**Kick-off: three-jaw centric pneumatic gripper for heavy round parts**

Builders of robot cells need a hand that picks heavy turned blanks by the outside, centres them and presses them into a lathe chuck. They buy from a catalogue and swap grippers without redrawing flanges or fingers. We expect 400 a year. It is a premium product: buyers pay for reliability, within reason.

**Performance**
- Stroke 8 mm a jaw; close in 0.2 s, repeating within 0.1 mm.
- Carry 95 kg at 6 bar on short fingers, reckoned with friction 0.1 and a safety factor of 2.
- Take fingers up to 60 mm long at 6 bar.
- If the air fails, keep hold of 20 kg. Above that, the cell's own valves may lock the air in.
- Open fully at 4 bar and survive 8 bar.
- Jaws stand 5,000 N along the gripper's axis.

**Room and surroundings**
- Within a 215 mm circle with the jaws open, 145 mm high, 9 kg at most, without fingers.
- 5 to 80 °C, IP40, with a connection for purge air in dusty cells.

**Given interfaces**
- Mounting: three screws on a 146 mm circle, M8 from above or M10 from below; two 8 H7 dowels on the same circle.
- Fingers: three M8 threads a jaw with 12 mm centring sleeves, at 40, 58 and 76 mm from the centre when closed.
- Air: two G1/8 side ports, and hoseless feed through the mounting face at two points 44 mm apart, on a line 69 mm from the centre.
- Customers' switches: 8 mm inductive or 4 mm magnetic, fitted with the gripper mounted.

**Means**
We turn, mill, grind and assemble in-house. Regular suppliers cast, forge, extrude, mould, stamp, cut sheet, wind springs, heat-treat and coat.

# The design

**What one jaw must do**

1. **Loads.** 95 kg × 9.81 × 2 / 0.1 is 18,640 N of grip. I take 18,700 N, or 6,230 N a jaw. Holding 20 kg without air needs 3,920 N in all. Three cases set the strength: 8 bar with the jaws nearly open, a 60 mm finger at 6 bar, and closing at 8 bar with nothing between the fingers.

**Three jaws from one piston**

2. **A wedge with T-hooks.** Three separate pistons would still need a linkage to keep the jaws centric. One piston with bell-crank levers centres them, but a lever end of 6 mm radius and 19.4 mm width bears on a line: at 8,760 N, √(8,760 × 115,000 / (π × 19.4 × 6)) is about 1,660 MPa. I choose sloping hooks with flat flanks, which push and pull.

3. **Slope 8 in 19, bore 125 mm.** The slope multiplies force by 2.375, and I allow 83% efficiency. Air on a 125 mm piston with a 25 mm rod gives 11,781 mm² × 0.6 MPa = 7,070 N. With 2,410 N from springs, the grip is 9,480 × 2.375 × 0.83 = 18,700 N. A slope of 8 in 16 would need a bore of about 139 mm, which breaks into the mounting holes on the given 146 mm circle. At 125 mm, 6.25 mm of wall remains between the piston's bore and these 8.5 mm holes.

**Holding on without air**

4. **Two nested springs.** Check valves alone lose grip as seals leak. Springs do not, and they add to the air's force. The pair gives 2,410 N closed, so 2,410 × 2.375 × 0.83 = 4,750 N of grip. Their rate of 77.5 N/mm brings them to 3,880 N open. One spring of the same force, mean diameter and coil count needs 11.3 mm wire; it reaches about 780 MPa and has 3 mm left before it is solid. The pair, of 10 and 7.5 mm wire, stays near 710 MPa, and its outer coil keeps 8.5 mm. They are wound to opposite hands, each on its own pilots.

**Hooks and guides**

5. **Hooks.** Each head is 19.4 mm wide and 7.9 mm thick on a 7 mm stem. At 8 bar, nearly open, the flanks carry 10,000 N on 2 × 4.7 × 11.4 mm, about 93 MPa. Wedge and jaws are 16MnCr5, case-hardened and ground on the flanks, with 0.05 mm of play a side. The roots are R1.5. Two grooves in each jaw keep its neck's corners off the roots of the T-recess.

6. **Jaws in T-slots.** At 6 bar a 60 mm finger loads its jaw with 5,460 N near the closed end and, as the springs push harder, about 6,300 N near the open end. It acts 83 mm above mid-foot: up to 523 N m. Spread over about 60 mm of guide, that is some 13 kN at each end, or 27 MPa on average on the 8 mm wide shoulders and twice that at their very ends. The foot, 40 by 18 mm, has 0.06 mm of play. The 20 mm neck has 0.2 mm, so the foot alone guides. Only the foot is hardened; the finger threads lie in the tough neck.

7. **One-piece housing in 7075-T6.** Cylinder, rod bore and T-slots lie in one block, so no joint can shift between them. I estimate 3.9 kg; in steel it would weigh over 10 kg and miss the mass limit alone. Hard anodising gives the jaws a surface to slide on. The body is hollowed between its three arms, where the M8 screw heads sit.

**Ends of the stroke**

8. **Piston and base cover.** Closed, a ring near the piston's edge lands on the base cover, close to its screws. Open, the hub meets the rod boss. Closing empty at 8 bar puts 9,425 + 2,410 = 11,835 N on the cover, 1,970 N on each of six M6 screws. The M10 piston screw carries up to 13,300 N, or 229 MPa.

**Air and switches**

9. **Air.** The upper port closes and the lower one opens. Closing in 0.2 s moves 224 cm³, or 1.12 l/s, through a 4.5 mm passage at 70 m/s. Each port has a second, plugged mouth below for hoseless feed. A plugged M6 purge port leads to the wedge's room.

10. **Switches.** No wires run inside. A steel cam under each jaw trips an 8 mm switch, clamped by a block from outside; its cable runs down a 12 mm channel. An M3 screw sets the cam over 11 mm, so it can signal closed, open or between. Two magnets in the piston face C-grooves for 4 mm switches, which go in through side pockets.

**Making 400 a year**

- Housing: turned and bored from bar, milled, hard anodised, honed. A casting would still need nearly all these faces cut.
- Base jaws: milled from flat bar, foot case-hardened, ground.
- Wedge hook: turned, hooks milled, case-hardened, ground.
- Piston and base cover: turned from 7075-T6 bar, milled, anodised. The cover's coat is thin, because a hard coat would cost its ears fatigue strength.
- Top cover: laser-cut from 2.5 mm stainless sheet, countersunk.
- Sensor blocks and cams: milled from bar, in aluminium and free-cutting steel.
- Closing springs: coiled, ground flat, shot-peened, phosphated. Cam springs: coiled stainless.
- Bought: screws, NBR seals, bonded washer, magnets, timing pin, plugs, label.

**Assembly and service**

1. Grease and fit the rod seal; put MoS2 paste on hooks and guides.
2. Fit spring, cam and screws to each jaw. Slide the jaws in, 16 mm short of closed.
3. Lower the wedge on to the jaws' lips. Push each jaw in until it stops on its hook; after the third, the hooks drop in and draw the jaws home.
4. Turn the body over on a press. Fit the springs, press the piston, with its magnets and seal, on in line with the rod's timing pin, and tighten its screw on the sealing washer.
5. Fit the base cover, port plugs, top cover, sensor blocks, purge plug and label.
6. Test leakage, stroke, force and spring grip.

For service, two M5 threads draw the base cover out. The springs stay captive, since the wedge comes to rest 1 mm lower. The piston comes off on the press. If someone undoes its screw without it, the outer spring still has 32 mm to go before it is slack. A 35 mm screw would leave the rod after 16.5 mm, while the springs still push with about 1,050 N, and the piston would fly out. So the screw is 55 mm long and threaded to its head, and the rod's thread is 40 mm deep. With 36.5 mm in the rod, the screw holds the piston until both springs are slack, with 4.5 mm to spare.

**Check against the brief**

- 95 kg at 6 bar: to be tested. It needs friction of 0.06 or less at hooks and guides, hence the paste. Even then the sum passes by only 0.3%, with nothing allowed for seal friction or the springs' tolerance. Both must be worked out before release, and the bore widened if the grip falls short. With plain grease I expect 17,500 N, or 89 kg.
- 60 mm fingers at 6 bar: to be tested. I estimate 670 MPa at the jaw's recess roots, and 780 MPa at 8 bar with the most guide play, against about 860 MPa that the case endures. Grip falls to 5,460 N a jaw, or 83 kg. Longer fingers or higher pressure must stay within 330 N m at the jaw's top, counted with the jaws closed.
- 20 kg without air: 24 kg calculated, at the same friction; to be tested.
- Stroke: missed by 0.11 mm as drawn. The hooks' play takes 2 × 0.05 / cos 22.8° from the 8 mm, which leaves 7.89 mm. The piston's hub must become 0.3 mm shorter.
- 0.2 s closing and 0.1 mm repeatability: to be tested.
- Opening at 4 bar: 4,910 N against 3,880 N of spring leaves 1,030 N for friction; to be tested.
- 8 bar: to be tested. The weak spot is the base cover's ears, with an estimated stress range of 127 MPa.
- 5,000 N along the axis: to be tested together with full grip. Alone and centred on one jaw, it puts about 5 MPa on the shoulders.
- Size: met, a 192 mm circle with the jaws open (limit 215 mm) and 128 mm high (limit 145 mm).
- Mass: met, 8 kg of the 9 kg allowed.
- 5 to 80 °C: to be tested with the NBR seals.
- IP40: to be tested. Gaps at the top cover are 0.6 mm at most, but the jaws have no wipers, so dusty cells need the purge air.
- Mounting, finger, air and switch interfaces: met in size, with screws and 8 H7 dowels on 146 mm, M8 threads in 12 H7 seats at 40, 58 and 76 mm, G1/8 ports, feeds 44 mm apart at 69 mm, and seats for 8 and 4 mm switches; the magnetic switches' signal is to be tested.
- Cost: not costed.

design.py (build123d, millimetres) builds the pieces and their assembly, and ends with product, the parts list, where each made piece names the folder of its shop programs. Its other words: bodies: what moves as one, the first standing still; joins: how the copies of a body hold; joints: a tree, each at 0 in the pose drawn; stops: copies that meet at the end of a range; loops: pins that close a linkage; springs: their two ends; order: each copy with the way it comes from, and how far; show: about six seconds of the product at work; stands: false if it is held, hung or bolted down; mounted: what a wall, door or bench holds; along: threaded on before the wire is fixed; carries: the load of its use; yearly: how many are made in a year; spec: the ratings, loads, sizes and flows of such a product; aside: pushed off its place meanwhile; drives: what moves each axis; tools: tool points with their payload; tolerances: datums, sizes and fits that matter, by piece. Part 1 of 2:

FILE: design.py
"""Three-jaw centric pneumatic gripper: 8 mm a jaw, closed by air and two springs."""
import math

from build123d import *


# Metric screws, by thread
PITCH = {3: 0.5, 4: 0.7, 5: 0.8, 6: 1, 8: 1.25, 10: 1.5}
TAP_DRILL = {3: 2.5, 4: 3.3, 5: 4.2, 6: 5, 8: 6.8, 10: 8.5}
CLEARANCE = {3: 3.4, 4: 4.8, 6: 6.6, 10: 11}
HEAD = {3: (5.5, 3), 6: (10, 4), 10: (16, 10)}  # diameter and height; M6 is a low head
COUNTERBORE = {3: 6, 6: 12}
DRILL_POINT, HSS_POINT = 140, 118
CHAMFER, SMALL_CHAMFER = 0.5, 0.3

# Directions about the centre line, from +x
JAW_ANGLES = (270, 30, 150)
GROOVE_SIDE, BACK_SIDE, PORT_SIDE = SIDE_ANGLES = (330, 90, 210)

# Drive
JAW_STROKE = 8
PISTON_STROKE, BORE_D, ROD_D = 19, 125, 25
SLOPE = math.degrees(math.atan(JAW_STROKE / PISTON_STROKE))
BAR, MAX_BAR = 6, 8

# Housing, outside. All of its fits are drawn as they are after anodising.
BODY_D, BODY_H = 179, 127
END_FLAT, SIDE_FLAT = 86, 81
ARM_W, SCALLOP_Z, SCALLOP_R = 76, 103, 30
ARM_EDGE_R, ARM_ROOT_R = 5, 6

# Jaw guides
NECK_W, FOOT_W, FOOT_H, GUIDE_Z = 20, 40, 18, 96
GUIDE_PLAY, NECK_PLAY = 0.06, 0.2  # the foot alone guides; any jaw fits any slot
NECK_ROOT_R, SHOULDER_CHAMFER = 0.5, 0.7
SHOULDER_ROOT_R, FOOT_CHAMFER = 1.2, 1.3  # the shoulders take the fingers' moment; the foot clears their roots
POCKET_Z, POCKET_REACH, POCKET_END_R, POCKET_D = 83, 39, 5.5, 36  # room for the wedge
CROSSING_D = 50  # takes off the thin noses where the three slots meet

# Mounting face: M8 socket screws (ISO 4762) from above or M10 from below, two 8 H7 dowels
MOUNT_PCD, MOUNT_CB_D, MOUNT_CB_DEPTH = 146, 14, 8
MOUNT_THREAD, MOUNT_THREAD_DEPTH = 10, 15
MOUNT_D = TAP_DRILL[MOUNT_THREAD]
DOWEL_D, DOWEL_DEPTH, DOWEL_DRILL, DOWEL_ANGLES = 8, 10, 7.8, (PORT_SIDE - 90, PORT_SIDE + 90)

# Cylinder
CEILING_D, OUTER_SEAT_Z, INNER_SEAT_Z, PILOT_Z = 120, 87, 80, 75  # a stepped ceiling, with a seat and a pilot for each spring
BOSS_D, BOSS_Z = 44, 65  # guides the rod and stops the piston
ROD_SEAL, ROD_GROOVE_D, ROD_GROOVE_W, ROD_GROOVE_Z = (24.5, 3), 30, 4, 77
SPIGOT_D, SPIGOT_Z = 126.5, 18.5  # wider up past port B, so that the piston seal goes in clear of its edge
BORE_LEAD = (SPIGOT_D - BORE_D) / 2 / math.tan(math.radians(30))  # lead-in for each of the two seals
LEAD_D = 2 * SPIGOT_D - BORE_D

# Air: side ports G1/8 (ISO 228), A closes, B opens
PORT_D, PORT_PITCH, PORT_DRILL = 9.728, 0.907, 8.8
PORT_SPACING, PORT_A_Z, PORT_B_Z = 44, 67, 14
PORT_THREAD_DEPTH, PORT_DEPTH = 7.5, 16
PASSAGE_D, PASSAGE_DEPTH, PASSAGE_RISE = 4.5, 28, 2.1  # the passages lie clear of the base cover's seal
FEED_X, FEED_THREAD, FEED_THREAD_DEPTH = 69, 8, 10.2  # hoseless feed from below
PURGE_Y, PURGE_Z, PURGE_THREAD = -27, 92, 6
PURGE_THREAD_DEPTH, PURGE_DEPTH, PLUG_SINK = 8, 57, 0.3  # each plug is one diameter long

# Inductive switches with an 8 mm barrel
RECESS_W, RECESS_X, RECESS_TOP, RECESS_R = 26, 74.5, 91, 4.5
SWITCH_X, SWITCH_D, CHANNEL_D, CHANNEL_TOP, NOTCH_W = 74, 8, 12, 78, 7
SWITCH_SEAT_D, SWITCH_STOP_Z = 8.1, GUIDE_Z - 0.5  # a lip stops the switch 0.7 under the cam's nose
BLOCK_W, BLOCK_H, BLOCK_R, BLOCK_FOOT_R, BLOCK_Z = 25, 12, 4, 1, 84.5
BLOCK_T = END_FLAT - RECESS_X
BLOCK_SCREW_SPACING, BLOCK_SCREW_RISE = 14, 0.5
BLOCK_SCREW_L, BLOCK_THREAD_DEPTH = 14, 7
BLOCK_SQUEEZE = 0.4  # the block grips a switch before it seats

# Magnetic switches: two slots, and in their floors C-grooves for a 4 mm barrel
SLOT_W, SLOT_SPACING, SLOT_TOP = 7, 24, 97.5
SLOT_DEPTH, C_D, C_NECK, C_X, C_TOP = 7, 4.2, 3, 71.5, 48
ENTRY_W, ENTRY_L = 4.6, 36  # a switch is laid in here and slid down, with the gripper mounted
ENTRY_X = C_X - ENTRY_W / 2

# Top cover
COVER_LONG, COVER_SHORT, COVER_R, COVER_PROUD = 31, 39, 5, 0.5
COVER_PCD, COVER_HEAD_D, COVER_SINK_D = 60, 8, 8.1  # M4, DIN 7991
COVER_T, COVER_GAP, COVER_SCREW_L, COVER_THREAD_DEPTH = 2.5, 0.3, 10, 9
COVER_Z = BODY_H + COVER_PROUD - COVER_T

# Base jaw: x from the centre line with the jaw closed, z from its sole
JAW_PROUD = 1  # the fingers pass 0.5 over the top cover
JAW_H = BODY_H + JAW_PROUD - GUIDE_Z
FINGER_X, FINGER_PITCH, FINGER_THREAD = 40, 18, 8
FINGER_SEAT_D, FINGER_SEAT_DEPTH = 12, 3  # 12 H7, for the fingers' centring sleeves
FINGER_THREAD_DEPTH, POCKET_R = 13, 0.5  # the threads lie in the neck, which is left tough
JAW_LEAD = 3.5  # leads the foot in, and clears the next jaw
FINGER_L, FINGER_FORCE = 60, 5460  # the longest finger for 6 bar, and a jaw's grip at its tip
FINGER_XS = [FINGER_X + k * FINGER_PITCH for k in range(3)]
DIMPLE_D, DIMPLE_SPACING, DIMPLE_DEPTH = 3.5, 14, 0.8
STEP_X, STEP_Z = COVER_LONG + 2 * COVER_GAP, COVER_Z - COVER_GAP - GUIDE_Z
TONGUE_X = COVER_LONG + COVER_GAP - JAW_STROKE  # the tongue still reaches the cover when the jaw is open

# Hooks: sizes square to the slope, inward from the face that pushes the jaw open
HOOK_X = 35  # where that face meets the sole
HOOK_W, HOOK_T, STEM_W, LIP_T = 19.4, 8, 7, 8
HOOK_PLAY, LIP_ROOM, HOOK_ROOT_R, HOOK_LEAD = 0.05, 0.7, 1.5, 0.5
UNDERCUT_W, LIP_GAP = HOOK_W + 2 * HOOK_ROOT_R, STEM_W + 2 * HOOK_ROOT_R
RELIEF_D, RELIEF_X, RELIEF_Y, RELIEF_DIP = 6, 35, 10.5, 0.3  # two round-ended grooves keep the corners of the jaw's neck off the roots of its T-recess
RELIEF_Z = FOOT_H - RELIEF_DIP + RELIEF_D / 2
WEDGE_H, WEDGE_FILLET, WEDGE_Z = 21.5, 20, POCKET_Z + 1  # the lips hold 9.5 of the head's height closed, and 11 open
WEDGE_REACH, WEDGE_END_R = POCKET_REACH - 1, POCKET_END_R - 1  # blunts the hooks' tips, as a lead-in
HOOK_TIP_X = HOOK_X + (GUIDE_Z - WEDGE_Z) * JAW_STROKE / PISTON_STROKE
LEAD_DEPTH = 3 * HOOK_LEAD  # a vee across the lower end of each flank leaves its lead-in
LEAD_X = HOOK_TIP_X - (HOOK_T - HOOK_PLAY) / math.cos(math.radians(SLOPE)) + HOOK_LEAD - LEAD_DEPTH
ROD_PLAY, ROD_LEAD, ROD_LEAD_L, ROD_ROOT_R = 0.06, 0.7, 2, 0.8

# Switch cam: the switch sees only its nose. Its screw sets it against a spring, from the jaw's end and with the jaw anywhere.
# As drawn the nose covers the switch in the first mm of the stroke ("closed"); 11 further in, in the last mm ("open").
CAM_SLOT_W, CAM_SLOT_Z, CAM_SCREW_Z, CAM_MOUTH_W, CAM_MOUTH_H = 8, 5, 6, 11, 0.7
CAM_TAIL_Z = 2
CAM_SLOT_X, CAM_POCKET_X, CAM_SCREW_L, CAM_THREAD_DEPTH = 56.5, 61.5, 30, 16  # the spring's seat, and the centre of the pocket's round end
CAM_L, CAM_NOSE_L, CAM_TAIL_L, CAM_PLAY, CAM_LIFT = 13, 5, 3.5, 0.25, 0.2
LOCK_X, LOCK_L = 54, 6  # its nylon tip brakes the cam's screw; it is set once, before the jaw goes in
LOCK_TIP_D, LOCK_TIP_L, LOCK_CB_D, LOCK_CB_DEPTH, LOCK_THREAD_DEPTH = 1.5, 0.8, 4, 11, 19

# Base cover, sunk in the mounting face
BASE_SINK, BASE_FLANGE_D, BASE_SEAT_Z, BASE_TOP_Z, BASE_GAP = 0.3, 129, 9, 14.5, 0.3
BASE_DISH_D, BASE_DISH_Z, BASE_DISH_R, BASE_PLAY = 119, 10, 0.8, 0.1
EAR_X, EAR_R, EAR_OFFSET, EAR_FILLET = 70.5, 8.5, 17.5, 6
EAR_ANGLES = [a + s * EAR_OFFSET for a in JAW_ANGLES for s in (-1, 1)]
BASE_SCREW_L, BASE_CB_DEPTH, BASE_CB_R, BASE_THREAD_DEPTH = 16, 4, 1, 13
BASE_SEAL, BASE_GROOVE_D, BASE_GROOVE_W, BASE_GROOVE_Z = (123, 2), 123.5, 2.7, 11.7
PULL_X, PULL_THREAD, PULL_THREAD_DEPTH = 55, 5, 4.5  # two blind threads to draw the cover out by

# Piston, with heights for its closed place
PISTON_PLAY, PISTON_RIM_Z, PISTON_TOP_Z, PISTON_SKIRT_D, PISTON_LEAD = 0.3, 16.5, 34.5, 117, 0.8
PISTON_PAD_D, PISTON_PAD_H, AIRWAY_W = 104, 0.5, 12  # it lands on a ring near the base cover's edge; two gaps let the air under
OUTER_FOOT_Z, INNER_FOOT_Z, SEAT_ROOT_R = 17, 18.5, 1  # the springs' seats
HUB_D, HUB_Z, SOCKET_DEPTH = 40, BOSS_Z - PISTON_STROKE, 6
PISTON_SEAL_CORD, PISTON_GROOVE_D, PISTON_GROOVE_W, PISTON_GROOVE_Z = 3.53, 119, 4.5, 23  # X-ring 247
PISTON_SCREW_L, PISTON_CB_D, PISTON_CB_Z, ROD_THREAD_DEPTH = 55, 19, 23, 40  # when undone, the screw holds the piston until the springs are slack
WASHER_D, WASHER_BORE, WASHER_T = 18, 10.7, 1.5
PIN_D, PIN_L, PIN_X, PIN_PROUD, PIN_SEAT_D, PIN_SEAT_DEPTH = 3, 10, 9, 4, 3.5, 4.5  # keeps the magnets at the slots
GRIP_HOLES, GRIP_X, GRIP_DEPTH = (5, 6), 20, 8  # two unlike holes in line with the timing pin: the press holds and clocks the piston by them
MAGNET_D, MAGNET_H, MAGNET_X, MAGNET_SEAT_D = 5, 8, 57.5, 5.1  # 5 mT in the C-grooves, for switches of 2.8 mT
ROD_END_Z = HUB_Z - SOCKET_DEPTH

# Springs: wire, outer diameter, active coils, free length. The closing pair has ground ends and opposite hands,
# and gives 2,410 N closed and 3,880 N open, at 710 MPa at most.
OUTER_SPRING = (10, 108, 2.25, 103)
INNER_SPRING = (7.5, 82, 2.65, 89.5)
CAM_SPRING = (0.4, 4.6, 9, 20)
SPRING_GROUND = 0.1  # the last cut on each end of the pair
SPRING_PLAY = 1  # a side, on each pilot; the two coils stand 3 apart
OUTER_SPRING_L, INNER_SPRING_L = OUTER_SEAT_Z - OUTER_FOOT_Z, INNER_SEAT_Z - INNER_FOOT_Z
OUTER_PILOT_D, INNER_PILOT_D = (outer - 2 * (wire + SPRING_PLAY) for wire, outer, *_ in (OUTER_SPRING, INNER_SPRING))
SPRING_WELL_D = OUTER_SPRING[1] + 2 * SPRING_PLAY

# Rating label
LABEL_W, LABEL_H, LABEL_T, LABEL_Z = 18, 16, 0.1, 90

CAM_X = END_FLAT - CAM_L
CAM_SPRING_L = CAM_X - CAM_SLOT_X
PORTS = ((PORT_SPACING / 2, PORT_A_Z), (-PORT_SPACING / 2, PORT_B_Z))
LOW = (Align.CENTER, Align.CENTER, Align.MIN)
HIGH = (Align.CENTER, Align.CENTER, Align.MAX)


def turned(angle):
    return Rot(0, 0, angle)


def polar(r, angle, across=0):
    a = math.radians(angle)
    return r * math.cos(a) - across * math.sin(a), r * math.sin(a) + across * math.cos(a)


def facing(angle, x, y=0, z=0):
    """A place on an upright face that looks toward angle: its z points outward, its y up."""
    return turned(angle) * Plane((x, y, z), x_dir=(0, 1, 0), z_dir=(1, 0, 0)).location


def below(x, y, z=0):
    """A place on a face that looks down."""
    return Location((x, y, z), (180, 0, 0))


def hook_plane(sole_z=0):
    """The sloping face between hook and jaw: x across, y down the slope, z toward the centre line."""
    return Plane((HOOK_X, 0, sole_z), x_dir=(0, 1, 0), z_dir=(-math.cos(math.radians(SLOPE)), 0, -math.sin(math.radians(SLOPE))))


def drill_depth(thread, depth):
    """Full depth of the tap drill under a blind thread."""
    return depth + 3 * PITCH[thread] if thread > 6 else depth + 2


def point_height(d, angle=DRILL_POINT):
    return d / 2 / math.tan(math.radians(angle / 2))


def hole(*steps, mouth=0, point=DRILL_POINT):
    """Cutter for a hole down from z = 0: steps of (diameter, depth), a chamfered mouth and the drill's point."""
    outline, top = [(0, 0), (steps[0][0] / 2 + mouth, 0)], mouth
    for d, depth in steps:
        outline += [(d / 2, -top), (d / 2, -depth)]
        top = depth
    outline.append((0, -top - (point_height(steps[-1][0], point) if point else 0)))
    return revolved(list(dict.fromkeys(outline)))


def tapped(thread, depth, point=DRILL_POINT):
    return hole((thread, depth), (TAP_DRILL[thread], drill_depth(thread, depth)), point=point)


def revolved(outline):
    """A solid of revolution about z from (radius, z) corners."""
    return Solid.revolve(Face(Wire.make_polygon([(r, 0, z) for r, z in outline])), 360, Axis.Z)


def cut(cutter, places):
    add([place * cutter for place in places], mode=Mode.SUBTRACT)


def corners(sketch, *points):
    """The corners of a sketch that lie at these points, or at their mirror images in its y axis."""
    return [v for v in sketch.sketch_local.vertices() if any(abs(abs(v.X) - x) + abs(v.Y - y) < 1e-6 for x, y in points)]


def triangle(apothem, angle, mode=Mode.ADD):
    """An equilateral triangle with one side square to angle."""
    return RegularPolygon(apothem, 3, major_radius=False, rotation=angle + 180, mode=mode)


def cover_outline(gap=0):
    with BuildSketch() as outline:
        triangle(COVER_LONG + gap, JAW_ANGLES[0])
        triangle(COVER_SHORT + gap, BACK_SIDE, Mode.INTERSECT)
        fillet(outline.vertices(), COVER_R + gap)
    return outline.sketch


def base_outline(gap=0):
    """The base cover's flange with its six ears."""
    with BuildSketch() as outline:
        Circle(BASE_FLANGE_D / 2 + gap)
        for angle in EAR_ANGLES:
            with Locations(turned(angle) * Pos(EAR_X - EAR_R, 0)):
                SlotCenterToCenter(2 * EAR_R, 2 * (EAR_R + gap))
        fillet([v for v in outline.vertices() if abs(math.hypot(v.X, v.Y) - BASE_FLANGE_D / 2 - gap) < 1e-4 and abs(v.Y) > 1e-4], EAR_FILLET - gap)
    return outline.sketch


def scallop_cutter():
    """The hollow between two arms, about +x: the arm's rounded edge, wall and root, swept along it."""
    corner = ARM_W / 2 / math.sin(math.radians(60))
    centre = corner + SCALLOP_R / math.sin(math.radians(60))
    with BuildSketch() as section:  # x from the wall into the hollow, y up
        with BuildLine():
            Polyline((ARM_ROOT_R, SCALLOP_Z), (SCALLOP_R, SCALLOP_Z), (SCALLOP_R, BODY_H), (-ARM_EDGE_R, BODY_H))
            RadiusArc((-ARM_EDGE_R, BODY_H), (0, BODY_H - ARM_EDGE_R), ARM_EDGE_R)
            Line((0, BODY_H - ARM_EDGE_R), (0, SCALLOP_Z + ARM_ROOT_R))
            RadiusArc((0, SCALLOP_Z + ARM_ROOT_R), (ARM_ROOT_R, SCALLOP_Z), -ARM_ROOT_R)
        make_face()
    ends = [Plane(Vector(centre, 0) - Vector(*polar(SCALLOP_R, a)), x_dir=(*polar(1, a), 0), z_dir=(*polar(1, a - 90), 0)) * section.sketch.face() for a in (-30, 30)]
    with BuildPart() as cutter:
        revolve(ends[0], Axis((centre, 0, 0), (0, 0, 1)), 60)
        for end, way in zip(ends, (60, -60)):
            extrude(end, BODY_D / 2, dir=(*polar(1, way), 0))
        with BuildSketch(Plane.XY.offset(SCALLOP_Z)):
            with Locations((centre, 0)):
                Circle(SCALLOP_R - ARM_ROOT_R - 1)
        extrude(amount=BODY_H - SCALLOP_Z)
    return cutter.part


def hook_groove(width, height):
    """Cutter along y that stands on z = 0, with rounded corners."""
    with BuildPart() as cutter:
        with BuildSketch(Plane.XZ):
            RectangleRounded(width, height, HOOK_ROOT_R, align=(Align.CENTER, Align.MIN))
        extrude(amount=2 * JAW_H, both=True)
    return cutter.part


def make_housing():
    with BuildPart() as housing:
        with BuildSketch():
            Circle(BODY_D / 2)
            triangle(END_FLAT, JAW_ANGLES[0], Mode.INTERSECT)
            triangle(SIDE_FLAT, BACK_SIDE, Mode.INTERSECT)
        extrude(amount=BODY_H)
        chamfer(housing.edges().group_by(Axis.Z)[-1] + housing.edges().group_by(Axis.Z)[0], CHAMFER)
        cut(scallop_cutter(), map(turned, SIDE_ANGLES))

        # Cylinder, rod guide and seal groove
        bore, spigot, rod, outer, inner = BORE_D / 2, SPIGOT_D / 2, ROD_D / 2, OUTER_PILOT_D / 2, INNER_PILOT_D / 2
        with BuildSketch(Plane.XZ) as room:
            Polygon((0, 0), (LEAD_D / 2, 0), (LEAD_D / 2, BASE_SEAT_Z), (spigot, BASE_SEAT_Z + BORE_LEAD),
                    (spigot, SPIGOT_Z), (bore, SPIGOT_Z + BORE_LEAD), (bore, BOSS_Z),
                    (CEILING_D / 2, BOSS_Z), (CEILING_D / 2, OUTER_SEAT_Z), (outer, OUTER_SEAT_Z), (outer, INNER_SEAT_Z), (inner, INNER_SEAT_Z),
                    (inner, PILOT_Z), (BOSS_D / 2, PILOT_Z), (BOSS_D / 2, BOSS_Z), (rod + CHAMFER, BOSS_Z), (rod, BOSS_Z + CHAMFER),
                    (rod, POCKET_Z - CHAMFER), (rod + CHAMFER, POCKET_Z), (0, POCKET_Z), align=None)
            fillet(corners(room, (CEILING_D / 2, OUTER_SEAT_Z), (outer, OUTER_SEAT_Z), (inner, INNER_SEAT_Z), (BOSS_D / 2, PILOT_Z)), SEAT_ROOT_R)
        revolve(axis=Axis.Z, mode=Mode.SUBTRACT)
        with Locations((0, 0, ROD_GROOVE_Z)):
            Cylinder(ROD_GROOVE_D / 2, ROD_GROOVE_W, mode=Mode.SUBTRACT)

        # Seat of the base cover
        extrude(base_outline(BASE_GAP), BASE_SEAT_Z, mode=Mode.SUBTRACT)
        cut(tapped(6, BASE_THREAD_DEPTH), [below(*polar(EAR_X, a), BASE_SEAT_Z) for a in EAR_ANGLES])

        # T-slots, wedge pocket and the seat of the top cover
        for angle in JAW_ANGLES:
            with BuildSketch(Plane(facing(angle, 0, 0, GUIDE_Z))) as slot:
                Rectangle(FOOT_W, FOOT_H, align=(Align.CENTER, Align.MIN))
                Rectangle(NECK_W, JAW_H, align=(Align.CENTER, Align.MIN))
                chamfer(corners(slot, (NECK_W / 2, FOOT_H)), SHOULDER_CHAMFER)
                fillet(corners(slot, (FOOT_W / 2, FOOT_H)), SHOULDER_ROOT_R)
            extrude(amount=BODY_D / 2, mode=Mode.SUBTRACT)
        with BuildSketch(Plane.XY.offset(POCKET_Z)):
            with PolarLocations(POCKET_REACH / 2, 3, JAW_ANGLES[0]):
                RectangleRounded(POCKET_REACH, NECK_W, POCKET_END_R)
            Circle(POCKET_D / 2)
        extrude(amount=BODY_H, mode=Mode.SUBTRACT)
        with Locations((0, 0, GUIDE_Z)):
            Cylinder(CROSSING_D / 2, JAW_H, align=LOW, mode=Mode.SUBTRACT)
        extrude(Pos(0, 0, COVER_Z) * cover_outline(COVER_GAP), COVER_T, mode=Mode.SUBTRACT)
        cut(tapped(4, COVER_THREAD_DEPTH), [Pos(*polar(COVER_PCD / 2, a), COVER_Z) for a in SIDE_ANGLES])

        # Mounting holes and dowel holes
        cut(hole((MOUNT_CB_D, MOUNT_CB_DEPTH), (MOUNT_D, SCALLOP_Z), point=0), [Pos(*polar(MOUNT_PCD / 2, a), SCALLOP_Z) for a in SIDE_ANGLES])
        cut(hole((MOUNT_THREAD, MOUNT_THREAD_DEPTH), point=0), [below(*polar(MOUNT_PCD / 2, a)) for a in SIDE_ANGLES])
        cut(hole((DOWEL_D, DOWEL_DEPTH), (DOWEL_DRILL, DOWEL_DEPTH + 1), mouth=CHAMFER), [below(*polar(MOUNT_PCD / 2, a)) for a in DOWEL_ANGLES])

        # Under each jaw: recess, cable channel and seat for an inductive switch
        for angle in JAW_ANGLES:
            with BuildSketch(Plane(facing(angle, RECESS_X))):
                RectangleRounded(RECESS_W, 2 * RECESS_TOP, RECESS_R)
            extrude(amount=BLOCK_T, mode=Mode.SUBTRACT)
            with BuildSketch(Plane(facing(angle, SWITCH_X, 0, RECESS_TOP))):
                Rectangle(NOTCH_W, GUIDE_Z - RECESS_TOP, align=(Align.CENTER, Align.MIN))
            extrude(amount=END_FLAT - SWITCH_X, mode=Mode.SUBTRACT)
        for cutter in (hole((CHANNEL_D, CHANNEL_TOP)), hole((SWITCH_SEAT_D, SWITCH_STOP_Z), (NOTCH_W, GUIDE_Z), point=0)):
            cut(cutter, [below(*polar(SWITCH_X, a)) for a in JAW_ANGLES])
        cut(tapped(3, BLOCK_THREAD_DEPTH), [facing(a, RECESS_X, s * BLOCK_SCREW_SPACING / 2, BLOCK_Z + BLOCK_SCREW_RISE) for a in JAW_ANGLES for s in (-1, 1)])

        # Slots and C-grooves for magnetic switches
        for y in (-SLOT_SPACING / 2, SLOT_SPACING / 2):
            for width, top, floor in ((SLOT_W, SLOT_TOP, SIDE_FLAT - SLOT_DEPTH), (C_NECK, C_TOP, C_X)):
                with BuildSketch(Plane(facing(GROOVE_SIDE, floor, y))):
                    SlotOverall(2 * top, width, rotation=90)
                extrude(amount=SIDE_FLAT - floor, mode=Mode.SUBTRACT)
            cut(hole((C_D, C_TOP)), [below(*polar(C_X, GROOVE_SIDE, y))])
            with BuildSketch(Plane(facing(GROOVE_SIDE, ENTRY_X, y, C_TOP + (ENTRY_L - ENTRY_W) / 2))):
                SlotOverall(ENTRY_L, ENTRY_W, rotation=90)
            extrude(amount=SIDE_FLAT - ENTRY_X, mode=Mode.SUBTRACT)

        # Ports, their passages and their second mouths below; the purge port
        for y, z in PORTS:
            cut(hole((PORT_D, PORT_THREAD_DEPTH), (PORT_DRILL, PORT_DEPTH), point=0), [facing(PORT_SIDE, SIDE_FLAT, y, z)])
            cut(hole((PASSAGE_D, PASSAGE_DEPTH), point=0), [facing(PORT_SIDE, SIDE_FLAT, y, z + PASSAGE_RISE)])
            cut(hole((FEED_THREAD, FEED_THREAD_DEPTH), (TAP_DRILL[FEED_THREAD], z)), [below(*polar(FEED_X, PORT_SIDE, y))])
        cut(hole((PURGE_THREAD, PURGE_THREAD_DEPTH), (TAP_DRILL[PURGE_THREAD], PURGE_DEPTH)), [facing(PORT_SIDE, SIDE_FLAT, PURGE_Y, PURGE_Z)])
    return housing.part


def make_base_jaw():
    neck, foot, foot_h = NECK_W - NECK_PLAY, FOOT_W - GUIDE_PLAY, FOOT_H - GUIDE_PLAY
    with BuildPart() as jaw:
        with BuildSketch(Plane.YZ) as section:
            Rectangle(foot, foot_h, align=(Align.CENTER, Align.MIN))
            Rectangle(neck, JAW_H, align=(Align.CENTER, Align.MIN))
            chamfer(corners(section, (foot / 2, 0)), CHAMFER)
            chamfer(corners(section, (foot / 2, foot_h)), FOOT_CHAMFER)
            fillet(corners(section, (neck / 2, foot_h)), NECK_ROOT_R)
        extrude(amount=END_FLAT)

        # The neck ends in a tongue that slides under the top cover
        with Locations((0, 0, STEP_Z)):
            Box(2 * STEP_X, FOOT_W, JAW_H, align=LOW, mode=Mode.SUBTRACT)
        fillet([e for e in jaw.edges().filter_by(Axis.Y) if (e.center() - Vector(STEP_X, 0, STEP_Z)).length < 1e-6], NECK_ROOT_R)
        with Locations((0, 0, foot_h)):
            Box(2 * TONGUE_X, FOOT_W, JAW_H, align=LOW, mode=Mode.SUBTRACT)

        # Sloping inner end with the T-recess for the hook
        cut(hook_groove(UNDERCUT_W, HOOK_T), [hook_plane().location])
        with Locations(hook_plane()):
            Box(LIP_GAP, 4 * JAW_H, HOOK_T + LIP_T, align=LOW, mode=Mode.SUBTRACT)
        split(bisect_by=hook_plane().offset(HOOK_T + LIP_T), keep=Keep.BOTTOM)
        with Locations([hook_plane().location * Location((s * foot / 2, 0, HOOK_T + LIP_T), (0, 45, 0)) for s in (-1, 1)]):
            Box(JAW_LEAD * math.sqrt(2), 4 * JAW_H, JAW_LEAD * math.sqrt(2), mode=Mode.SUBTRACT)
        with BuildSketch(Plane.XZ, mode=Mode.PRIVATE) as relief:
            SlotCenterToCenter(2 * RELIEF_X, RELIEF_D)
            split(bisect_by=Plane.XZ)
        groove = revolve(relief.sketch, Axis.X, mode=Mode.PRIVATE)
        cut(groove, [Pos(0, s * RELIEF_Y, RELIEF_Z) * Rot(-s * 90, 0, 0) for s in (-1, 1)])

        cut(hole((FINGER_SEAT_D, FINGER_SEAT_DEPTH), (FINGER_THREAD, FINGER_THREAD_DEPTH), (TAP_DRILL[FINGER_THREAD], drill_depth(FINGER_THREAD, FINGER_THREAD_DEPTH)), mouth=SMALL_CHAMFER),
            [Pos(x, 0, JAW_H) for x in FINGER_XS])
        floors = jaw.edges().filter_by(GeomType.CIRCLE).filter_by_position(Axis.Z, JAW_H - FINGER_SEAT_DEPTH, JAW_H - FINGER_SEAT_DEPTH)
        fillet([e for e in floors if abs(2 * e.radius - FINGER_SEAT_D) < 1e-6], POCKET_R)

        # Pocket for the switch cam, with its adjusting and locking threads
        bore = Solid.make_cylinder(CAM_SLOT_W / 2, END_FLAT)
        cut(bore.fillet(POCKET_R, bore.edges().group_by(Axis.Z)[0]), [facing(0, CAM_SLOT_X, 0, CAM_SLOT_Z)])
        for width, height in ((CAM_SLOT_W, CAM_SLOT_Z), (CAM_MOUTH_W, CAM_MOUTH_H)):
            with BuildSketch():
                with Locations((END_FLAT, 0)):
                    SlotCenterToCenter(2 * (END_FLAT - CAM_POCKET_X), width)
            extrude(amount=height, mode=Mode.SUBTRACT)
        ledge = jaw.edges().filter_by_position(Axis.Z, CAM_MOUTH_H, CAM_MOUTH_H).filter_by_position(Axis.X, CAM_SLOT_X - CAM_MOUTH_W, END_FLAT - 1)
        fillet([e for e in ledge if abs((e @ 0).Y) > CAM_SLOT_W / 2 + POCKET_R], POCKET_R)
        cut(tapped(3, CAM_THREAD_DEPTH, HSS_POINT), [facing(0, CAM_SLOT_X, 0, CAM_SCREW_Z)])
        cut(hole((LOCK_CB_D, LOCK_CB_DEPTH), (3, LOCK_THREAD_DEPTH), (TAP_DRILL[3], FOOT_W / 2), point=0), [facing(90, FOOT_W / 2, -LOCK_X, CAM_SCREW_Z)])
        cut(hole((DIMPLE_D, DIMPLE_DEPTH), point=HSS_POINT), [facing(0, END_FLAT, s * DIMPLE_SPACING / 2, CAM_SLOT_Z) for s in (-1, 1)])
    return jaw.part


def make_wedge_hook():
    """z = 0 at the underside of the head."""
    rod, end = (ROD_D - ROD_PLAY) / 2, ROD_END_Z - WEDGE_Z
    with BuildPart() as wedge:
        with BuildSketch() as star:
            with PolarLocations(WEDGE_REACH / 2, 3, JAW_ANGLES[0]):
                RectangleRounded(WEDGE_REACH, HOOK_W, WEDGE_END_R)
            fillet([v for v in star.vertices() if math.hypot(v.X, v.Y) < HOOK_W], WEDGE_FILLET)
        extrude(amount=WEDGE_H)
        for angle in JAW_ANGLES:
            slope = turned(angle) * hook_plane(GUIDE_Z - WEDGE_Z).location
            with Locations(slope * Pos(0, 0, HOOK_PLAY)):
                Box(2 * HOOK_W, 4 * WEDGE_H, WEDGE_H, align=HIGH, mode=Mode.SUBTRACT)
            cut(hook_groove(HOOK_W / 2, HOOK_PLAY + LIP_T + LIP_ROOM), [slope * Pos(s * (STEM_W + HOOK_W / 2) / 2, 0, HOOK_T - HOOK_PLAY) for s in (-1, 1)])

            # Lead-in under each flank
            with BuildSketch():
                with Locations([turned(angle) * Pos(LEAD_X, s * (LIP_GAP + HOOK_W / 2) / 2) for s in (-1, 1)]):
                    SlotCenterToCenter(HOOK_W / 2, 2 * LEAD_DEPTH, rotation=90)
            extrude(amount=LEAD_DEPTH - HOOK_PLAY, taper=45, mode=Mode.SUBTRACT)

        # Rod, with a lead-in for its seal
        add(revolved([(0, 0), (rod, 0), (rod, end + ROD_LEAD_L), (rod - ROD_LEAD, end), (0, end)]))
        fillet([e for e in wedge.edges().filter_by(GeomType.CIRCLE).filter_by_position(Axis.Z, 0, 0) if abs(e.radius - rod) < 1e-6], ROD_ROOT_R)
        cut(tapped(10, ROD_THREAD_DEPTH), [below(0, 0, end)])
        cut(hole((PIN_D, PIN_L - PIN_PROUD), point=HSS_POINT), [below(*polar(PIN_X, GROOVE_SIDE), end)])
    return wedge.part


def make_piston():
    """z = 0 at the ring that lands on the base cover; the magnets lie toward +x."""
    r, hub, skirt, pad = (BORE_D - PISTON_PLAY) / 2, HUB_D / 2, PISTON_SKIRT_D / 2, PISTON_PAD_D / 2
    web, well, step, pilot = PISTON_PAD_H, SPRING_WELL_D / 2, OUTER_PILOT_D / 2, INNER_PILOT_D / 2
    rim, outer, inner, top, crown = (z - BASE_DISH_Z for z in (PISTON_RIM_Z, OUTER_FOOT_Z, INNER_FOOT_Z, PISTON_TOP_Z, HUB_Z))
    with BuildPart() as piston:
        with BuildSketch(Plane.XZ) as section:
            Polygon((0, web), (pad, web), (pad, 0), (skirt - CHAMFER, 0), (skirt, CHAMFER), (skirt, rim), (r, rim), (r, top), (well, top), (well, outer),
                    (step, outer), (step, inner), (pilot, inner), (pilot, top), (hub, top), (hub, crown), (0, crown), align=None)
            chamfer(corners(section, (r, rim), (well, top), (pilot, top), (hub, crown)), CHAMFER)
            chamfer(corners(section, (r, top)), PISTON_LEAD)
            fillet(corners(section, (well, outer), (step, outer), (pilot, inner)), SEAT_ROOT_R)
            fillet(corners(section, (skirt, rim)), BASE_DISH_R)
            with Locations((PISTON_GROOVE_D / 2, PISTON_GROOVE_Z - BASE_DISH_Z)):
                Rectangle(r, PISTON_GROOVE_W, align=(Align.MIN, Align.CENTER), mode=Mode.SUBTRACT)
        revolve(axis=Axis.Z)
        Box(BORE_D, AIRWAY_W, web, align=LOW, mode=Mode.SUBTRACT)

        cut(hole((ROD_D, SOCKET_DEPTH), (CLEARANCE[10], crown), mouth=CHAMFER, point=0), [Pos(0, 0, crown)])
        cut(hole((PISTON_CB_D, PISTON_CB_Z - BASE_DISH_Z), point=0), [below(0, 0)])
        cut(hole((MAGNET_SEAT_D, MAGNET_H), point=0), [Pos(MAGNET_X, s * SLOT_SPACING / 2, top) for s in (-1, 1)])
        cut(hole((PIN_SEAT_D, PIN_SEAT_DEPTH), mouth=CHAMFER), [Pos(PIN_X, 0, crown - SOCKET_DEPTH)])
        for d, x in zip(GRIP_HOLES, (GRIP_X, -GRIP_X)):
            cut(hole((d, GRIP_DEPTH), mouth=CHAMFER), [below(x, 0, web)])
    return piston.part


def make_base_cover():
    """z = 0 at the gripper's mounting face."""
    r, dish = (SPIGOT_D - BASE_PLAY) / 2, BASE_DISH_D / 2
    with BuildPart() as cover:
        extrude(Pos(0, 0, BASE_SINK) * base_outline(), BASE_SEAT_Z - BASE_SINK)
        with BuildSketch(Plane.XZ) as section:
            Polygon((0, BASE_SEAT_Z), (r, BASE_SEAT_Z), (r, BASE_TOP_Z), (dish, BASE_TOP_Z), (dish, BASE_DISH_Z), (0, BASE_DISH_Z), align=None)
            chamfer(corners(section, (r, BASE_TOP_Z), (dish, BASE_TOP_Z)), CHAMFER)
            fillet(corners(section, (dish, BASE_DISH_Z)), BASE_DISH_R)
            with Locations((BASE_GROOVE_D / 2, BASE_GROOVE_Z)):
                Rectangle(r, BASE_GROOVE_W, align=(Align.MIN, Align.CENTER), mode=Mode.SUBTRACT)
        revolve(axis=Axis.Z)
        cut(hole((COUNTERBORE[6], BASE_CB_DEPTH), (CLEARANCE[6], BASE_SEAT_Z - BASE_SINK), point=0), [below(*polar(EAR_X, a), BASE_SINK) for a in EAR_ANGLES])
        floors = cover.edges().filter_by(GeomType.CIRCLE).filter_by_position(Axis.Z, BASE_SINK + BASE_CB_DEPTH, BASE_SINK + BASE_CB_DEPTH)
        fillet([e for e in floors if abs(2 * e.radius - COUNTERBORE[6]) < 1e-6], BASE_CB_R)
        cut(tapped(PULL_THREAD, PULL_THREAD_DEPTH), [below(0, s * PULL_X, BASE_SINK) for s in (-1, 1)])
    return cover.part


def make_top_cover():
    with BuildPart() as cover:
        extrude(cover_outline(), COVER_T)
        with Locations((0, 0, COVER_T)), PolarLocations(COVER_PCD / 2, 3, BACK_SIDE):
            CounterSinkHole(CLEARANCE[4] / 2, COVER_SINK_D / 2, counter_sink_angle=90)
    return cover.part


def make_sensor_block():
    """z = 0 at its back, y up."""
    with BuildPart() as block:
        with BuildSketch() as outline:
            Rectangle(BLOCK_W, BLOCK_H)
            fillet(outline.vertices().group_by(Axis.Y)[-1], BLOCK_R)
            fillet(outline.vertices().group_by(Axis.Y)[0], BLOCK_FOOT_R)
        extrude(amount=BLOCK_T)
        with Locations((0, 0, SWITCH_X - RECESS_X - BLOCK_SQUEEZE)):
            Cylinder(SWITCH_D / 2, BLOCK_H, rotation=(90, 0, 0), mode=Mode.SUBTRACT)
        with Locations([(s * BLOCK_SCREW_SPACING / 2, BLOCK_SCREW_RISE, BLOCK_T) for s in (-1, 1)]):
            CounterBoreHole(CLEARANCE[3] / 2, COUNTERBORE[3] / 2, HEAD[3][1])
    return block.part


def make_switch_cam():
    """Along z; the origin is the centre of its round back, y up."""
    width = CAM_SLOT_W - CAM_PLAY
    with BuildPart() as cam:
        with BuildSketch():
            Circle(width / 2)
            Rectangle(width, CAM_SLOT_Z - CAM_LIFT, align=(Align.CENTER, Align.MAX))
        extrude(amount=CAM_NOSE_L)
        with BuildSketch(Plane.XY.offset(CAM_NOSE_L)):
            Circle(width / 2)
            split(bisect_by=Plane.XZ, keep=Keep.BOTTOM)
        extrude(amount=CAM_L - CAM_TAIL_L - CAM_NOSE_L)
        with BuildSketch(Plane.XY.offset(CAM_NOSE_L)):
            Rectangle(width, CAM_SLOT_Z - CAM_TAIL_Z, align=(Align.CENTER, Align.MAX))
        extrude(amount=CAM_L - CAM_NOSE_L)
        cut(hole((COUNTERBORE[3], CAM_TAIL_L), (CLEARANCE[3], CAM_L), point=0), [Pos(0, CAM_SCREW_Z - CAM_SLOT_Z, CAM_L)])
    return cam.part


def coil(spring, length, ground=0):
    """z = 0 at its lower end as coiled."""
    wire, outer = spring[:2]
    with BuildPart() as tube:
        with BuildSketch(Plane.XY.offset(ground)):
            Circle(outer / 2)
            Circle(outer / 2 - wire, mode=Mode.SUBTRACT)
        extrude(amount=length)
    return tube.part


def make_outer_spring():
    return coil(OUTER_SPRING, OUTER_SPRING_L, SPRING_GROUND)


def make_inner_spring():
    return coil(INNER_SPRING, INNER_SPRING_L, SPRING_GROUND)


def make_cam_spring():
    return coil(CAM_SPRING, CAM_SPRING_L)


# Bought parts

def socket_screw(outline, key, key_depth):
    """A screw from its (radius, z) outline, which starts at the middle of its top."""
    with BuildPart() as screw:
        add(revolved(outline))
        with BuildSketch(Plane.XY.offset(outline[0][1])):
            RegularPolygon(key / 2, 6, major_radius=False)
        extrude(amount=-key_depth, mode=Mode.SUBTRACT)
    return screw.part


def tip(d, length):
    return [(d / 2, 0.12 * d - length), (0.38 * d, -length), (0, -length)]


def cap_screw(d, length, key):
    r, h = HEAD[d][0] / 2, HEAD[d][1]
    return socket_screw([(0, h), (r - 0.1 * h, h), (r, 0.9 * h), (r, 0), (d / 2, 0), *tip(d, length)], key, 0.55 * h)


def grub_screw(d, length):
    return socket_screw([(0, 0), (d / 2, 0), *tip(d, length)], d / 2, 0.39 * length)


def make_lock_screw():
    end = -LOCK_L - LOCK_TIP_L
    return socket_screw([(0, 0), (1.5, 0), *tip(3, LOCK_L)[:2], (LOCK_TIP_D / 2, -LOCK_L), (LOCK_TIP_D / 2, end), (0, end)], 1.5, 2)


def make_cover_screw():
    return socket_screw([(0, 0), (COVER_HEAD_D / 2, 0), (2, 2 - COVER_HEAD_D / 2), *tip(4, COVER_SCREW_L)], 2.5, 1.8)


def o_ring(bore, cord):
    with BuildPart() as ring:
        Torus((bore + cord) / 2, cord / 2)
    return ring.part


def make_piston_seal():
    lobe = PISTON_SEAL_CORD / 5
    with BuildPart() as ring:
        with BuildSketch(Plane.XZ):
            with Locations(((BORE_D + PISTON_GROOVE_D) / 4, 0)):
                Rectangle(PISTON_SEAL_CORD - lobe, PISTON_SEAL_CORD - lobe)
                with GridLocations(PISTON_SEAL_CORD - 2 * lobe, PISTON_SEAL_CORD - 2 * lobe, 2, 2):
                    Circle(lobe)
        revolve(axis=Axis.Z)
    return ring.part


def make_sealing_washer():
    with BuildPart() as washer:
        Cylinder(WASHER_D / 2, WASHER_T, align=LOW)
        Hole(WASHER_BORE / 2)
    return washer.part


def make_timing_pin():
    with BuildPart() as pin:
        Cylinder(PIN_D / 2, PIN_L, align=LOW)
        chamfer(pin.edges().filter_by(GeomType.CIRCLE), 0.3)
        Hole(0.3 * PIN_D)
        Box(PIN_D, 0.3, PIN_L, align=(Align.MIN, Align.CENTER, Align.MIN), mode=Mode.SUBTRACT)
    return pin.part


def make_magnet():
    with BuildPart() as magnet:
        Cylinder(MAGNET_D / 2, MAGNET_H, align=LOW)
        chamfer(magnet.edges().filter_by(GeomType.CIRCLE), 0.15)
    return magnet.part


def make_rating_label():
    with BuildPart() as label:
        with BuildSketch():
            RectangleRounded(LABEL_W, LABEL_H, 1)
        extrude(amount=LABEL_T)
    return label.part

if __name__ == "__main__":
    jaw, cam, cam_spring, block = make_base_jaw(), make_switch_cam(), make_cam_spring(), make_sensor_block()
    cam_screw, lock_screw, block_screw = cap_screw(3, CAM_SCREW_L, 2.5), make_lock_screw(), cap_screw(3, BLOCK_SCREW_L, 2.5)
    base_screw, cover_screw, port_plug, magnet = cap_screw(6, BASE_SCREW_L, 4), make_cover_screw(), grub_screw(FEED_THREAD, FEED_THREAD), make_magnet()
    sole = GUIDE_Z + GUIDE_PLAY / 2
    assembly = Compound(children=[
        Location() * make_housing(),  # Housing-1
        *[turned(a) * Pos(0, 0, sole) * jaw for a in JAW_ANGLES],  # Base jaw
        Pos(0, 0, WEDGE_Z) * make_wedge_hook(),  # Wedge hook-1
        turned(GROOVE_SIDE) * Pos(0, 0, BASE_DISH_Z) * make_piston(),  # Piston-1
        Location() * make_base_cover(),  # Base cover-1
        Pos(0, 0, COVER_Z) * make_top_cover(),  # Top cover-1
        Pos(0, 0, OUTER_FOOT_Z - SPRING_GROUND) * make_outer_spring(),  # Outer spring-1
        Pos(0, 0, INNER_FOOT_Z - SPRING_GROUND) * make_inner_spring(),  # Inner spring-1
        *[facing(a, CAM_X, 0, sole + CAM_SLOT_Z) * cam for a in JAW_ANGLES],  # Switch cam
        *[facing(a, CAM_SLOT_X, 0, sole + CAM_SCREW_Z) * cam_spring for a in JAW_ANGLES],  # Cam spring
        *[facing(a, END_FLAT - CAM_TAIL_L, 0, sole + CAM_SCREW_Z) * cam_screw for a in JAW_ANGLES],  # Cam adjusting screw
        *[facing(a + 90, 3 / 2 + LOCK_TIP_L + LOCK_L, -LOCK_X, sole + CAM_SCREW_Z) * lock_screw for a in JAW_ANGLES],  # Cam locking screw
        *[facing(a, RECESS_X, 0, BLOCK_Z) * block for a in JAW_ANGLES],  # Sensor block
        *[facing(a, END_FLAT - HEAD[3][1], s * BLOCK_SCREW_SPACING / 2, BLOCK_Z + BLOCK_SCREW_RISE) * block_screw for a in JAW_ANGLES for s in (-1, 1)],  # Block screw
        *[Pos(*polar(COVER_PCD / 2, a), COVER_Z + COVER_T - (COVER_SINK_D - COVER_HEAD_D) / 2) * cover_screw for a in SIDE_ANGLES],  # Top cover screw, thread lock
        *[below(*polar(EAR_X, a), BASE_SINK + BASE_CB_DEPTH) * base_screw for a in EAR_ANGLES],  # Base cover screw, thread lock
        below(0, 0, PISTON_CB_Z - WASHER_T) * cap_screw(10, PISTON_SCREW_L, 8),  # Piston screw, thread lock-1
        below(0, 0, PISTON_CB_Z) * make_sealing_washer(),  # Sealing washer-1
        Pos(*polar(PIN_X, GROOVE_SIDE), ROD_END_Z - PIN_PROUD) * make_timing_pin(),  # Timing pin-1
        *[Pos(*polar(MAGNET_X, GROOVE_SIDE, s * SLOT_SPACING / 2), PISTON_TOP_Z - MAGNET_H) * magnet for s in (-1, 1)],  # Magnet
        Pos(0, 0, PISTON_GROOVE_Z) * make_piston_seal(),  # Piston seal-1
        Pos(0, 0, ROD_GROOVE_Z) * o_ring(*ROD_SEAL),  # Rod seal-1
        Pos(0, 0, BASE_GROOVE_Z) * o_ring(*BASE_SEAL),  # Base cover seal-1
        *[below(*polar(FEED_X, PORT_SIDE, y), PLUG_SINK) * port_plug for y, z in PORTS],  # Port plug, thread sealant
        facing(PORT_SIDE, SIDE_FLAT - PLUG_SINK, PURGE_Y, PURGE_Z) * grub_screw(PURGE_THREAD, PURGE_THREAD),  # Purge plug, thread sealant-1
        facing(PORT_SIDE, SIDE_FLAT, 0, LABEL_Z) * make_rating_label(),  # Rating label-1
    ])


def way(angle, r=1, across=0, z=0):
    return [*polar(r, angle, across), z]


def copies(name, count):
    return [f"{name}-{k + 1}" for k in range(count)]


def on_hook(inward, across, z, sole_z=0):
    """A point at height z of a sloping face that lies so far inward of the one that opens the jaw, about +x."""
    return HOOK_X - inward / math.cos(math.radians(SLOPE)) - (z - sole_z) * JAW_STROKE / PISTON_STROKE, across, z


def male(d, start, length):
    return [{"male": True, "d": d, "pitch": PITCH[d], "from": [0, 0, -start], "to": [0, 0, -length]}]


UP, DOWN = [0, 0, 1], [0, 0, -1]
JAWS = list(enumerate(JAW_ANGLES, 1))
JAW_PIECES = ("Base jaw", "Switch cam", "Cam spring", "Cam adjusting screw", "Cam locking screw")
JAW_PARKED = 16  # how far out the jaws stand while the hooks pass their tongues
CLOSING_AREA = math.pi / 4 * (BORE_D ** 2 - ROD_D ** 2)
SHOULDER_Y, FLANK_Y = (NECK_W + FOOT_W) / 4, (LIP_GAP + HOOK_W) / 4
GUIDE_FACES = [(s * y, z) for s in (-1, 1) for y, z in ((SHOULDER_Y, FOOT_H), (FOOT_W / 2, FOOT_H / 2))]  # roofs and walls of a T-slot; the three floors are one face
HOUSING_FINISH = "#3b3b43 anodised aluminium"

# There are no electrics: valve, switches, fingers and their centring sleeves are fitted by the user.
product = {
    "name": "Three-jaw centric pneumatic gripper",
    "yearly": 400,
    "pieces": {
        "Housing": {"folder": "housing", "material": "aluminium 7075-T6", "finish": HOUSING_FINISH},
        "Base jaw": {"folder": "base_jaw", "material": "case-hardening steel 16MnCr5", "finish": "#98928a steel"},
        "Wedge hook": {"folder": "wedge_hook", "material": "case-hardening steel 16MnCr5", "finish": "steel"},
        "Piston": {"folder": "piston", "material": "aluminium 7075-T6", "finish": "#c8c8cc anodised aluminium"},
        "Base cover": {"folder": "base_cover", "material": "aluminium 7075-T6", "finish": HOUSING_FINISH},
        "Top cover": {"folder": "top_cover", "material": "stainless steel 304", "finish": "#a8a4a0 stainless steel"},
        "Sensor block": {"folder": "sensor_block", "material": "aluminium 6061-T6", "finish": "#2c2c30 anodised aluminium"},
        "Switch cam": {"folder": "switch_cam", "material": "free-cutting steel 11SMnPb30", "finish": "zinc steel"},
        "Outer spring": {"folder": "outer_spring", "material": "spring steel", "finish": "blackened steel"},
        "Inner spring": {"folder": "inner_spring", "material": "spring steel", "finish": "blackened steel"},
        "Cam spring": {"folder": "cam_spring", "material": "stainless steel 304", "finish": "stainless steel"},
        "Cam adjusting screw": {"bought": f"ISO4762 M3x{CAM_SCREW_L}", "finish": "zinc steel"},
        "Cam locking screw": {"bought": f"socket set screw M3x{LOCK_L} with nylon tip", "material": "steel", "finish": "blackened steel", "grams": 0.3, "threads": male(3, 0, LOCK_L)},
        "Block screw": {"bought": f"ISO4762 M3x{BLOCK_SCREW_L}", "finish": "zinc steel"},
        "Top cover screw, thread lock": {"bought": f"countersunk socket screw DIN 7991 M4x{COVER_SCREW_L}", "material": "steel", "finish": "zinc steel", "grams": 1, "threads": male(4, 2, COVER_SCREW_L)},
        "Base cover screw, thread lock": {"bought": f"low head socket screw DIN 7984 M6x{BASE_SCREW_L} 10.9", "material": "steel", "finish": "zinc steel", "grams": 5, "threads": male(6, 0, BASE_SCREW_L)},
        "Piston screw, thread lock": {"bought": f"socket cap screw M10x{PISTON_SCREW_L} 8.8, threaded to the head", "material": "steel", "finish": "blackened steel", "grams": 42, "threads": male(10, 0, PISTON_SCREW_L)},
        "Sealing washer": {"bought": "bonded seal washer M10, steel with NBR lip", "material": "steel", "finish": "zinc steel", "grams": 2},
        "Timing pin": {"bought": f"slotted spring pin ISO 8752 {PIN_D}x{PIN_L}", "material": "spring steel", "finish": "blackened steel", "grams": 0.4},
        "Magnet": {"bought": f"MAGNET {MAGNET_D}x{MAGNET_H}"},
        "Piston seal": {"bought": "X-ring 117.07 x 3.53 NBR 70", "material": "rubber NBR", "finish": "black rubber", "grams": 5},
        "Rod seal": {"bought": "ORING {}x{}".format(*ROD_SEAL), "material": "rubber NBR"},
        "Base cover seal": {"bought": "ORING {}x{}".format(*BASE_SEAL), "material": "rubber NBR"},
        "Port plug, thread sealant": {"bought": f"ISO4026 M{FEED_THREAD}x{FEED_THREAD}"},
        "Purge plug, thread sealant": {"bought": f"ISO4026 M{PURGE_THREAD}x{PURGE_THREAD}", "finish": "zinc steel"},
        "Rating label": {"bought": f"self-adhesive polyester label {LABEL_W} x {LABEL_H}", "material": "PET", "finish": "white plastic", "grams": 0.05},
    },
    "bodies": {
        "housing": ["Housing-1"],
        "piston": ["Piston-1", "Wedge hook-1", "Piston screw, thread lock-1", "Sealing washer-1", "Timing pin-1", "Piston seal-1", *copies("Magnet", 2)],
        **{f"jaw {k}": [f"{name}-{k}" for name in JAW_PIECES] for k, a in JAWS},
    },
    "joins": [["Timing pin-1", "Wedge hook-1", "press"], *[[m, "Piston-1", "glue"] for m in copies("Magnet", 2)], ["Rating label-1", "Housing-1", "glue"]],
    "joints": [
        {"name": "piston", "type": "slide", "on": "housing", "moves": "piston", "at": [0, 0, BOSS_Z], "axis": UP, "range": [0, PISTON_STROKE]},
        *[{"name": f"jaw {k}", "type": "slide", "on": "housing", "moves": f"jaw {k}", "at": way(a, FINGER_XS[1], 0, GUIDE_Z + FOOT_H / 2), "axis": way(a), "range": [0, JAW_STROKE]} for k, a in JAWS],
    ],
    "stops": [{"joint": "piston", "at": 0, "between": ["Piston-1", "Base cover-1"]}, {"joint": "piston", "at": PISTON_STROKE, "between": ["Piston-1", "Housing-1"]}],
    "loops": [{"between": [f"jaw {k}", "piston"], "type": "slot", "at": way(a, HOOK_X - 6, 0, GUIDE_Z + 6), "axis": way(a + 90), "along": way(a, -math.sin(math.radians(SLOPE)), 0, math.cos(math.radians(SLOPE)))} for k, a in JAWS],
    "springs": [{"copy": c, "from": ["piston", [0, 0, foot]], "to": ["housing", [0, 0, seat]]}
                for c, foot, seat in (("Outer spring-1", OUTER_FOOT_Z, OUTER_SEAT_Z), ("Inner spring-1", INNER_FOOT_Z, INNER_SEAT_Z))],
    # At 6 bar the piston's 7,070 N and the springs' 2,410 N, through hooks and guides at 83% (MoS2 paste, friction 0.06 at most),
    # grip with 18,700 N in all, the springs alone with 4,750 N. At 4 bar 4,910 N open the jaws against the springs' 3,880 N.
    "drives": [{"joint": "piston", "by": ["Housing-1", "Piston-1"], "rated": round(CLOSING_AREA * BAR / 10), "peak": round(CLOSING_AREA * MAX_BAR / 10), "speed": 95}],
    # With air, on short fingers, at a friction of 0.1 and a safety factor of 2. Over 24 kg the user's check valves must keep the air in.
    "tools": [{"on": "Base jaw-1", "at": way(JAW_ANGLES[0], FINGER_XS[1], 0, GUIDE_Z + JAW_H), "payload_kg": 95}],
    "order": [
        {"put": ["Housing-1"]},
        {"put": ["Rod seal-1"], "from": UP, "travel": 60},
        *[step for k, a in JAWS for step in (
            {"group": f"jaw {k}", "steps": [
                {"put": [f"Base jaw-{k}"]},
                {"put": [f"Cam spring-{k}"], "from": way(a), "travel": 30},
                {"put": [f"Switch cam-{k}"], "from": way(a), "travel": 20},
                {"put": [f"Cam adjusting screw-{k}"], "from": way(a), "travel": 35},
                {"put": [f"Cam locking screw-{k}"], "from": way(a + 90), "travel": 25}]},
            {"put": [f"@jaw {k}"], "from": way(a), "travel": 80})],
        {"group": "wedge", "steps": [{"put": ["Wedge hook-1"]}, {"put": ["Timing pin-1"], "from": DOWN, "travel": 15}]},
        # Hooks and guides get their paste. With the jaws out, the wedge comes down until its hooks rest on the lips. Each jaw in turn is
        # pushed in until its sloping face stops on its hook; after the third the hooks drop in, and draw the jaws home as the wedge goes down.
        {"put": ["@wedge"], "from": UP, "travel": 95,
         "aside": {f"{name}-{k}": way(a, JAW_PARKED) for k, a in JAWS for name in JAW_PIECES}},
        {"put": ["Inner spring-1", "Outer spring-1"], "from": DOWN, "travel": 90},
        {"group": "piston", "steps": [{"put": ["Piston-1"]}, {"put": copies("Magnet", 2), "from": UP, "travel": 25}, {"put": ["Piston seal-1"], "from": DOWN, "travel": 20}]},
        # A press backs the wedge and holds the housing by its dowel holes. Its hollow ram carries the piston on two pins,
        # which set it in line with the timing pin, and holds it in against the springs until its screw is tight.
        {"put": ["@piston"], "from": DOWN, "travel": 60},
        {"put": ["Sealing washer-1"], "from": DOWN, "travel": 35},
        {"put": ["Piston screw, thread lock-1"], "from": DOWN, "travel": 85},
        {"group": "base", "steps": [{"put": ["Base cover-1"]}, {"put": ["Base cover seal-1"], "from": UP, "travel": 10}]},
        {"put": ["@base"], "from": DOWN, "travel": 20},
        {"put": copies("Base cover screw, thread lock", 6), "from": DOWN, "travel": 25},
        {"put": copies("Port plug, thread sealant", 2), "from": DOWN, "travel": 12},
        {"put": ["Top cover-1"], "from": UP, "travel": 10},
        {"put": copies("Top cover screw, thread lock", 3), "from": UP, "travel": 15},
        *[step for k, a in JAWS for step in (
            {"put": [f"Sensor block-{k}"], "from": way(a), "travel": 20},
            {"put": [f"Block screw-{2 * k - 1}", f"Block screw-{2 * k}"], "from": way(a), "travel": 25})],
        {"put": ["Purge plug, thread sealant-1", "Rating label-1"], "from": way(PORT_SIDE), "travel": 12},
    ],
    "show": 3 * [{"move": {"piston": PISTON_STROKE}, "seconds": 1.4}, {"move": {"piston": 0}, "seconds": 0.7}],
    "stands": False,
    "mounted": ["Housing-1"],
    # Sizes hold after coating and honing
    "tolerances": {
        "Housing": {"general": "ISO 2768-mK", "datums": [way(BACK_SIDE + 30, MOUNT_PCD / 2 + DOWEL_D), [BORE_D / 2, 0, PISTON_TOP_Z], way(DOWEL_ANGLES[0], MOUNT_PCD / 2, 0, DOWEL_DEPTH / 2)],
                    "features": [{"at": [BORE_D / 2, 0, PISTON_TOP_Z], "size": "H7", "ra": 0.4},
                                 {"at": [ROD_D / 2, 0, BOSS_Z + 3], "size": "H7", "position": 0.03, "ra": 0.4},
                                 {"at": [SPIGOT_D / 2, 0, BASE_GROOVE_Z], "size": "H8", "ra": 1.6},
                                 {"at": [ROD_GROOVE_D / 2, 0, ROD_GROOVE_Z], "size": "H9", "ra": 1.6},
                                 *[{"at": at, "place": 0.05} for at in (way(EAR_ANGLES[0], EAR_X + 6, 0, BASE_SEAT_Z), [BOSS_D / 2 - 4, 0, BOSS_Z], way(BACK_SIDE, COVER_SHORT - 3, 0, COVER_Z))],
                                 {"at": way(JAW_ANGLES[0], FINGER_XS[1], SHOULDER_Y, GUIDE_Z), "place": 0.02},
                                 *[{"at": way(a, FINGER_XS[1], y, GUIDE_Z + z), "place": 0.02} for a in JAW_ANGLES for y, z in GUIDE_FACES],
                                 *[{"at": way(a, MOUNT_PCD / 2, 0, DOWEL_DEPTH / 2), "d": DOWEL_D, "size": "H7", "position": 0.04} for a in DOWEL_ANGLES]]},
        "Base jaw": {"general": "ISO 2768-fH", "datums": [[FINGER_XS[1], NECK_W / 2, 0], [FINGER_XS[2], (FOOT_W - GUIDE_PLAY) / 2, FOOT_H / 2], [END_FLAT, 0, FOOT_H]],
                     "features": [*[{"at": [x, 0, JAW_H - FINGER_SEAT_DEPTH / 2], "d": FINGER_SEAT_D, "size": "H7", "position": 0.04} for x in FINGER_XS],
                                  *[{"at": [FINGER_XS[1], s * SHOULDER_Y, FOOT_H - GUIDE_PLAY], "place": 0.01, "ra": 0.4} for s in (-1, 1)],
                                  {"at": [FINGER_XS[2], (GUIDE_PLAY - FOOT_W) / 2, FOOT_H / 2], "place": 0.01, "ra": 0.4},
                                  {"at": [FINGER_X + FINGER_PITCH / 2, 0, JAW_H], "place": 0.02},
                                  *[{"at": list(on_hook(n, y, FOOT_H / 2)), "place": 0.015, "ra": 0.4} for n, y in ((0, 0), (HOOK_T, FLANK_Y), (HOOK_T, -FLANK_Y))]]},
        "Wedge hook": {"general": "ISO 2768-fH", "datums": [[PIN_X, 0, ROD_END_Z - WEDGE_Z], [(ROD_D - ROD_PLAY) / 2, 0, -WEDGE_H]],
                       "features": [{"at": [(ROD_D - ROD_PLAY) / 2, 0, -WEDGE_H], "size": "h6", "ra": 0.2}, {"at": [0, 0, WEDGE_H], "place": 0.05},
                                    *[{"at": way(a, *on_hook(n, y, WEDGE_H / 2, GUIDE_Z - WEDGE_Z)), "place": 0.015, "ra": 0.4}
                                      for a in JAW_ANGLES for n, y in ((HOOK_PLAY, 0), (HOOK_T - HOOK_PLAY, FLANK_Y), (HOOK_T - HOOK_PLAY, -FLANK_Y))]]},
        "Piston": {"general": "ISO 2768-mK", "datums": [[0, PIN_X, ROD_END_Z - BASE_DISH_Z], [ROD_D / 2, 0, HUB_Z - SOCKET_DEPTH / 2 - BASE_DISH_Z]],
                   "features": [{"at": [ROD_D / 2, 0, HUB_Z - SOCKET_DEPTH / 2 - BASE_DISH_Z], "size": "H8"},
                                {"at": [0, (BORE_D - PISTON_PLAY) / 2, PISTON_TOP_Z - MAGNET_H / 2 - BASE_DISH_Z], "size": "h9", "position": 0.05},
                                {"at": [0, PISTON_GROOVE_D / 2, PISTON_GROOVE_Z - BASE_DISH_Z], "size": "h9", "ra": 1.6},
                                {"at": [HUB_D / 2 - 4, 0, HUB_Z - BASE_DISH_Z], "place": 0.05}, {"at": [0, SPRING_WELL_D / 2, 0], "place": 0.05}]},
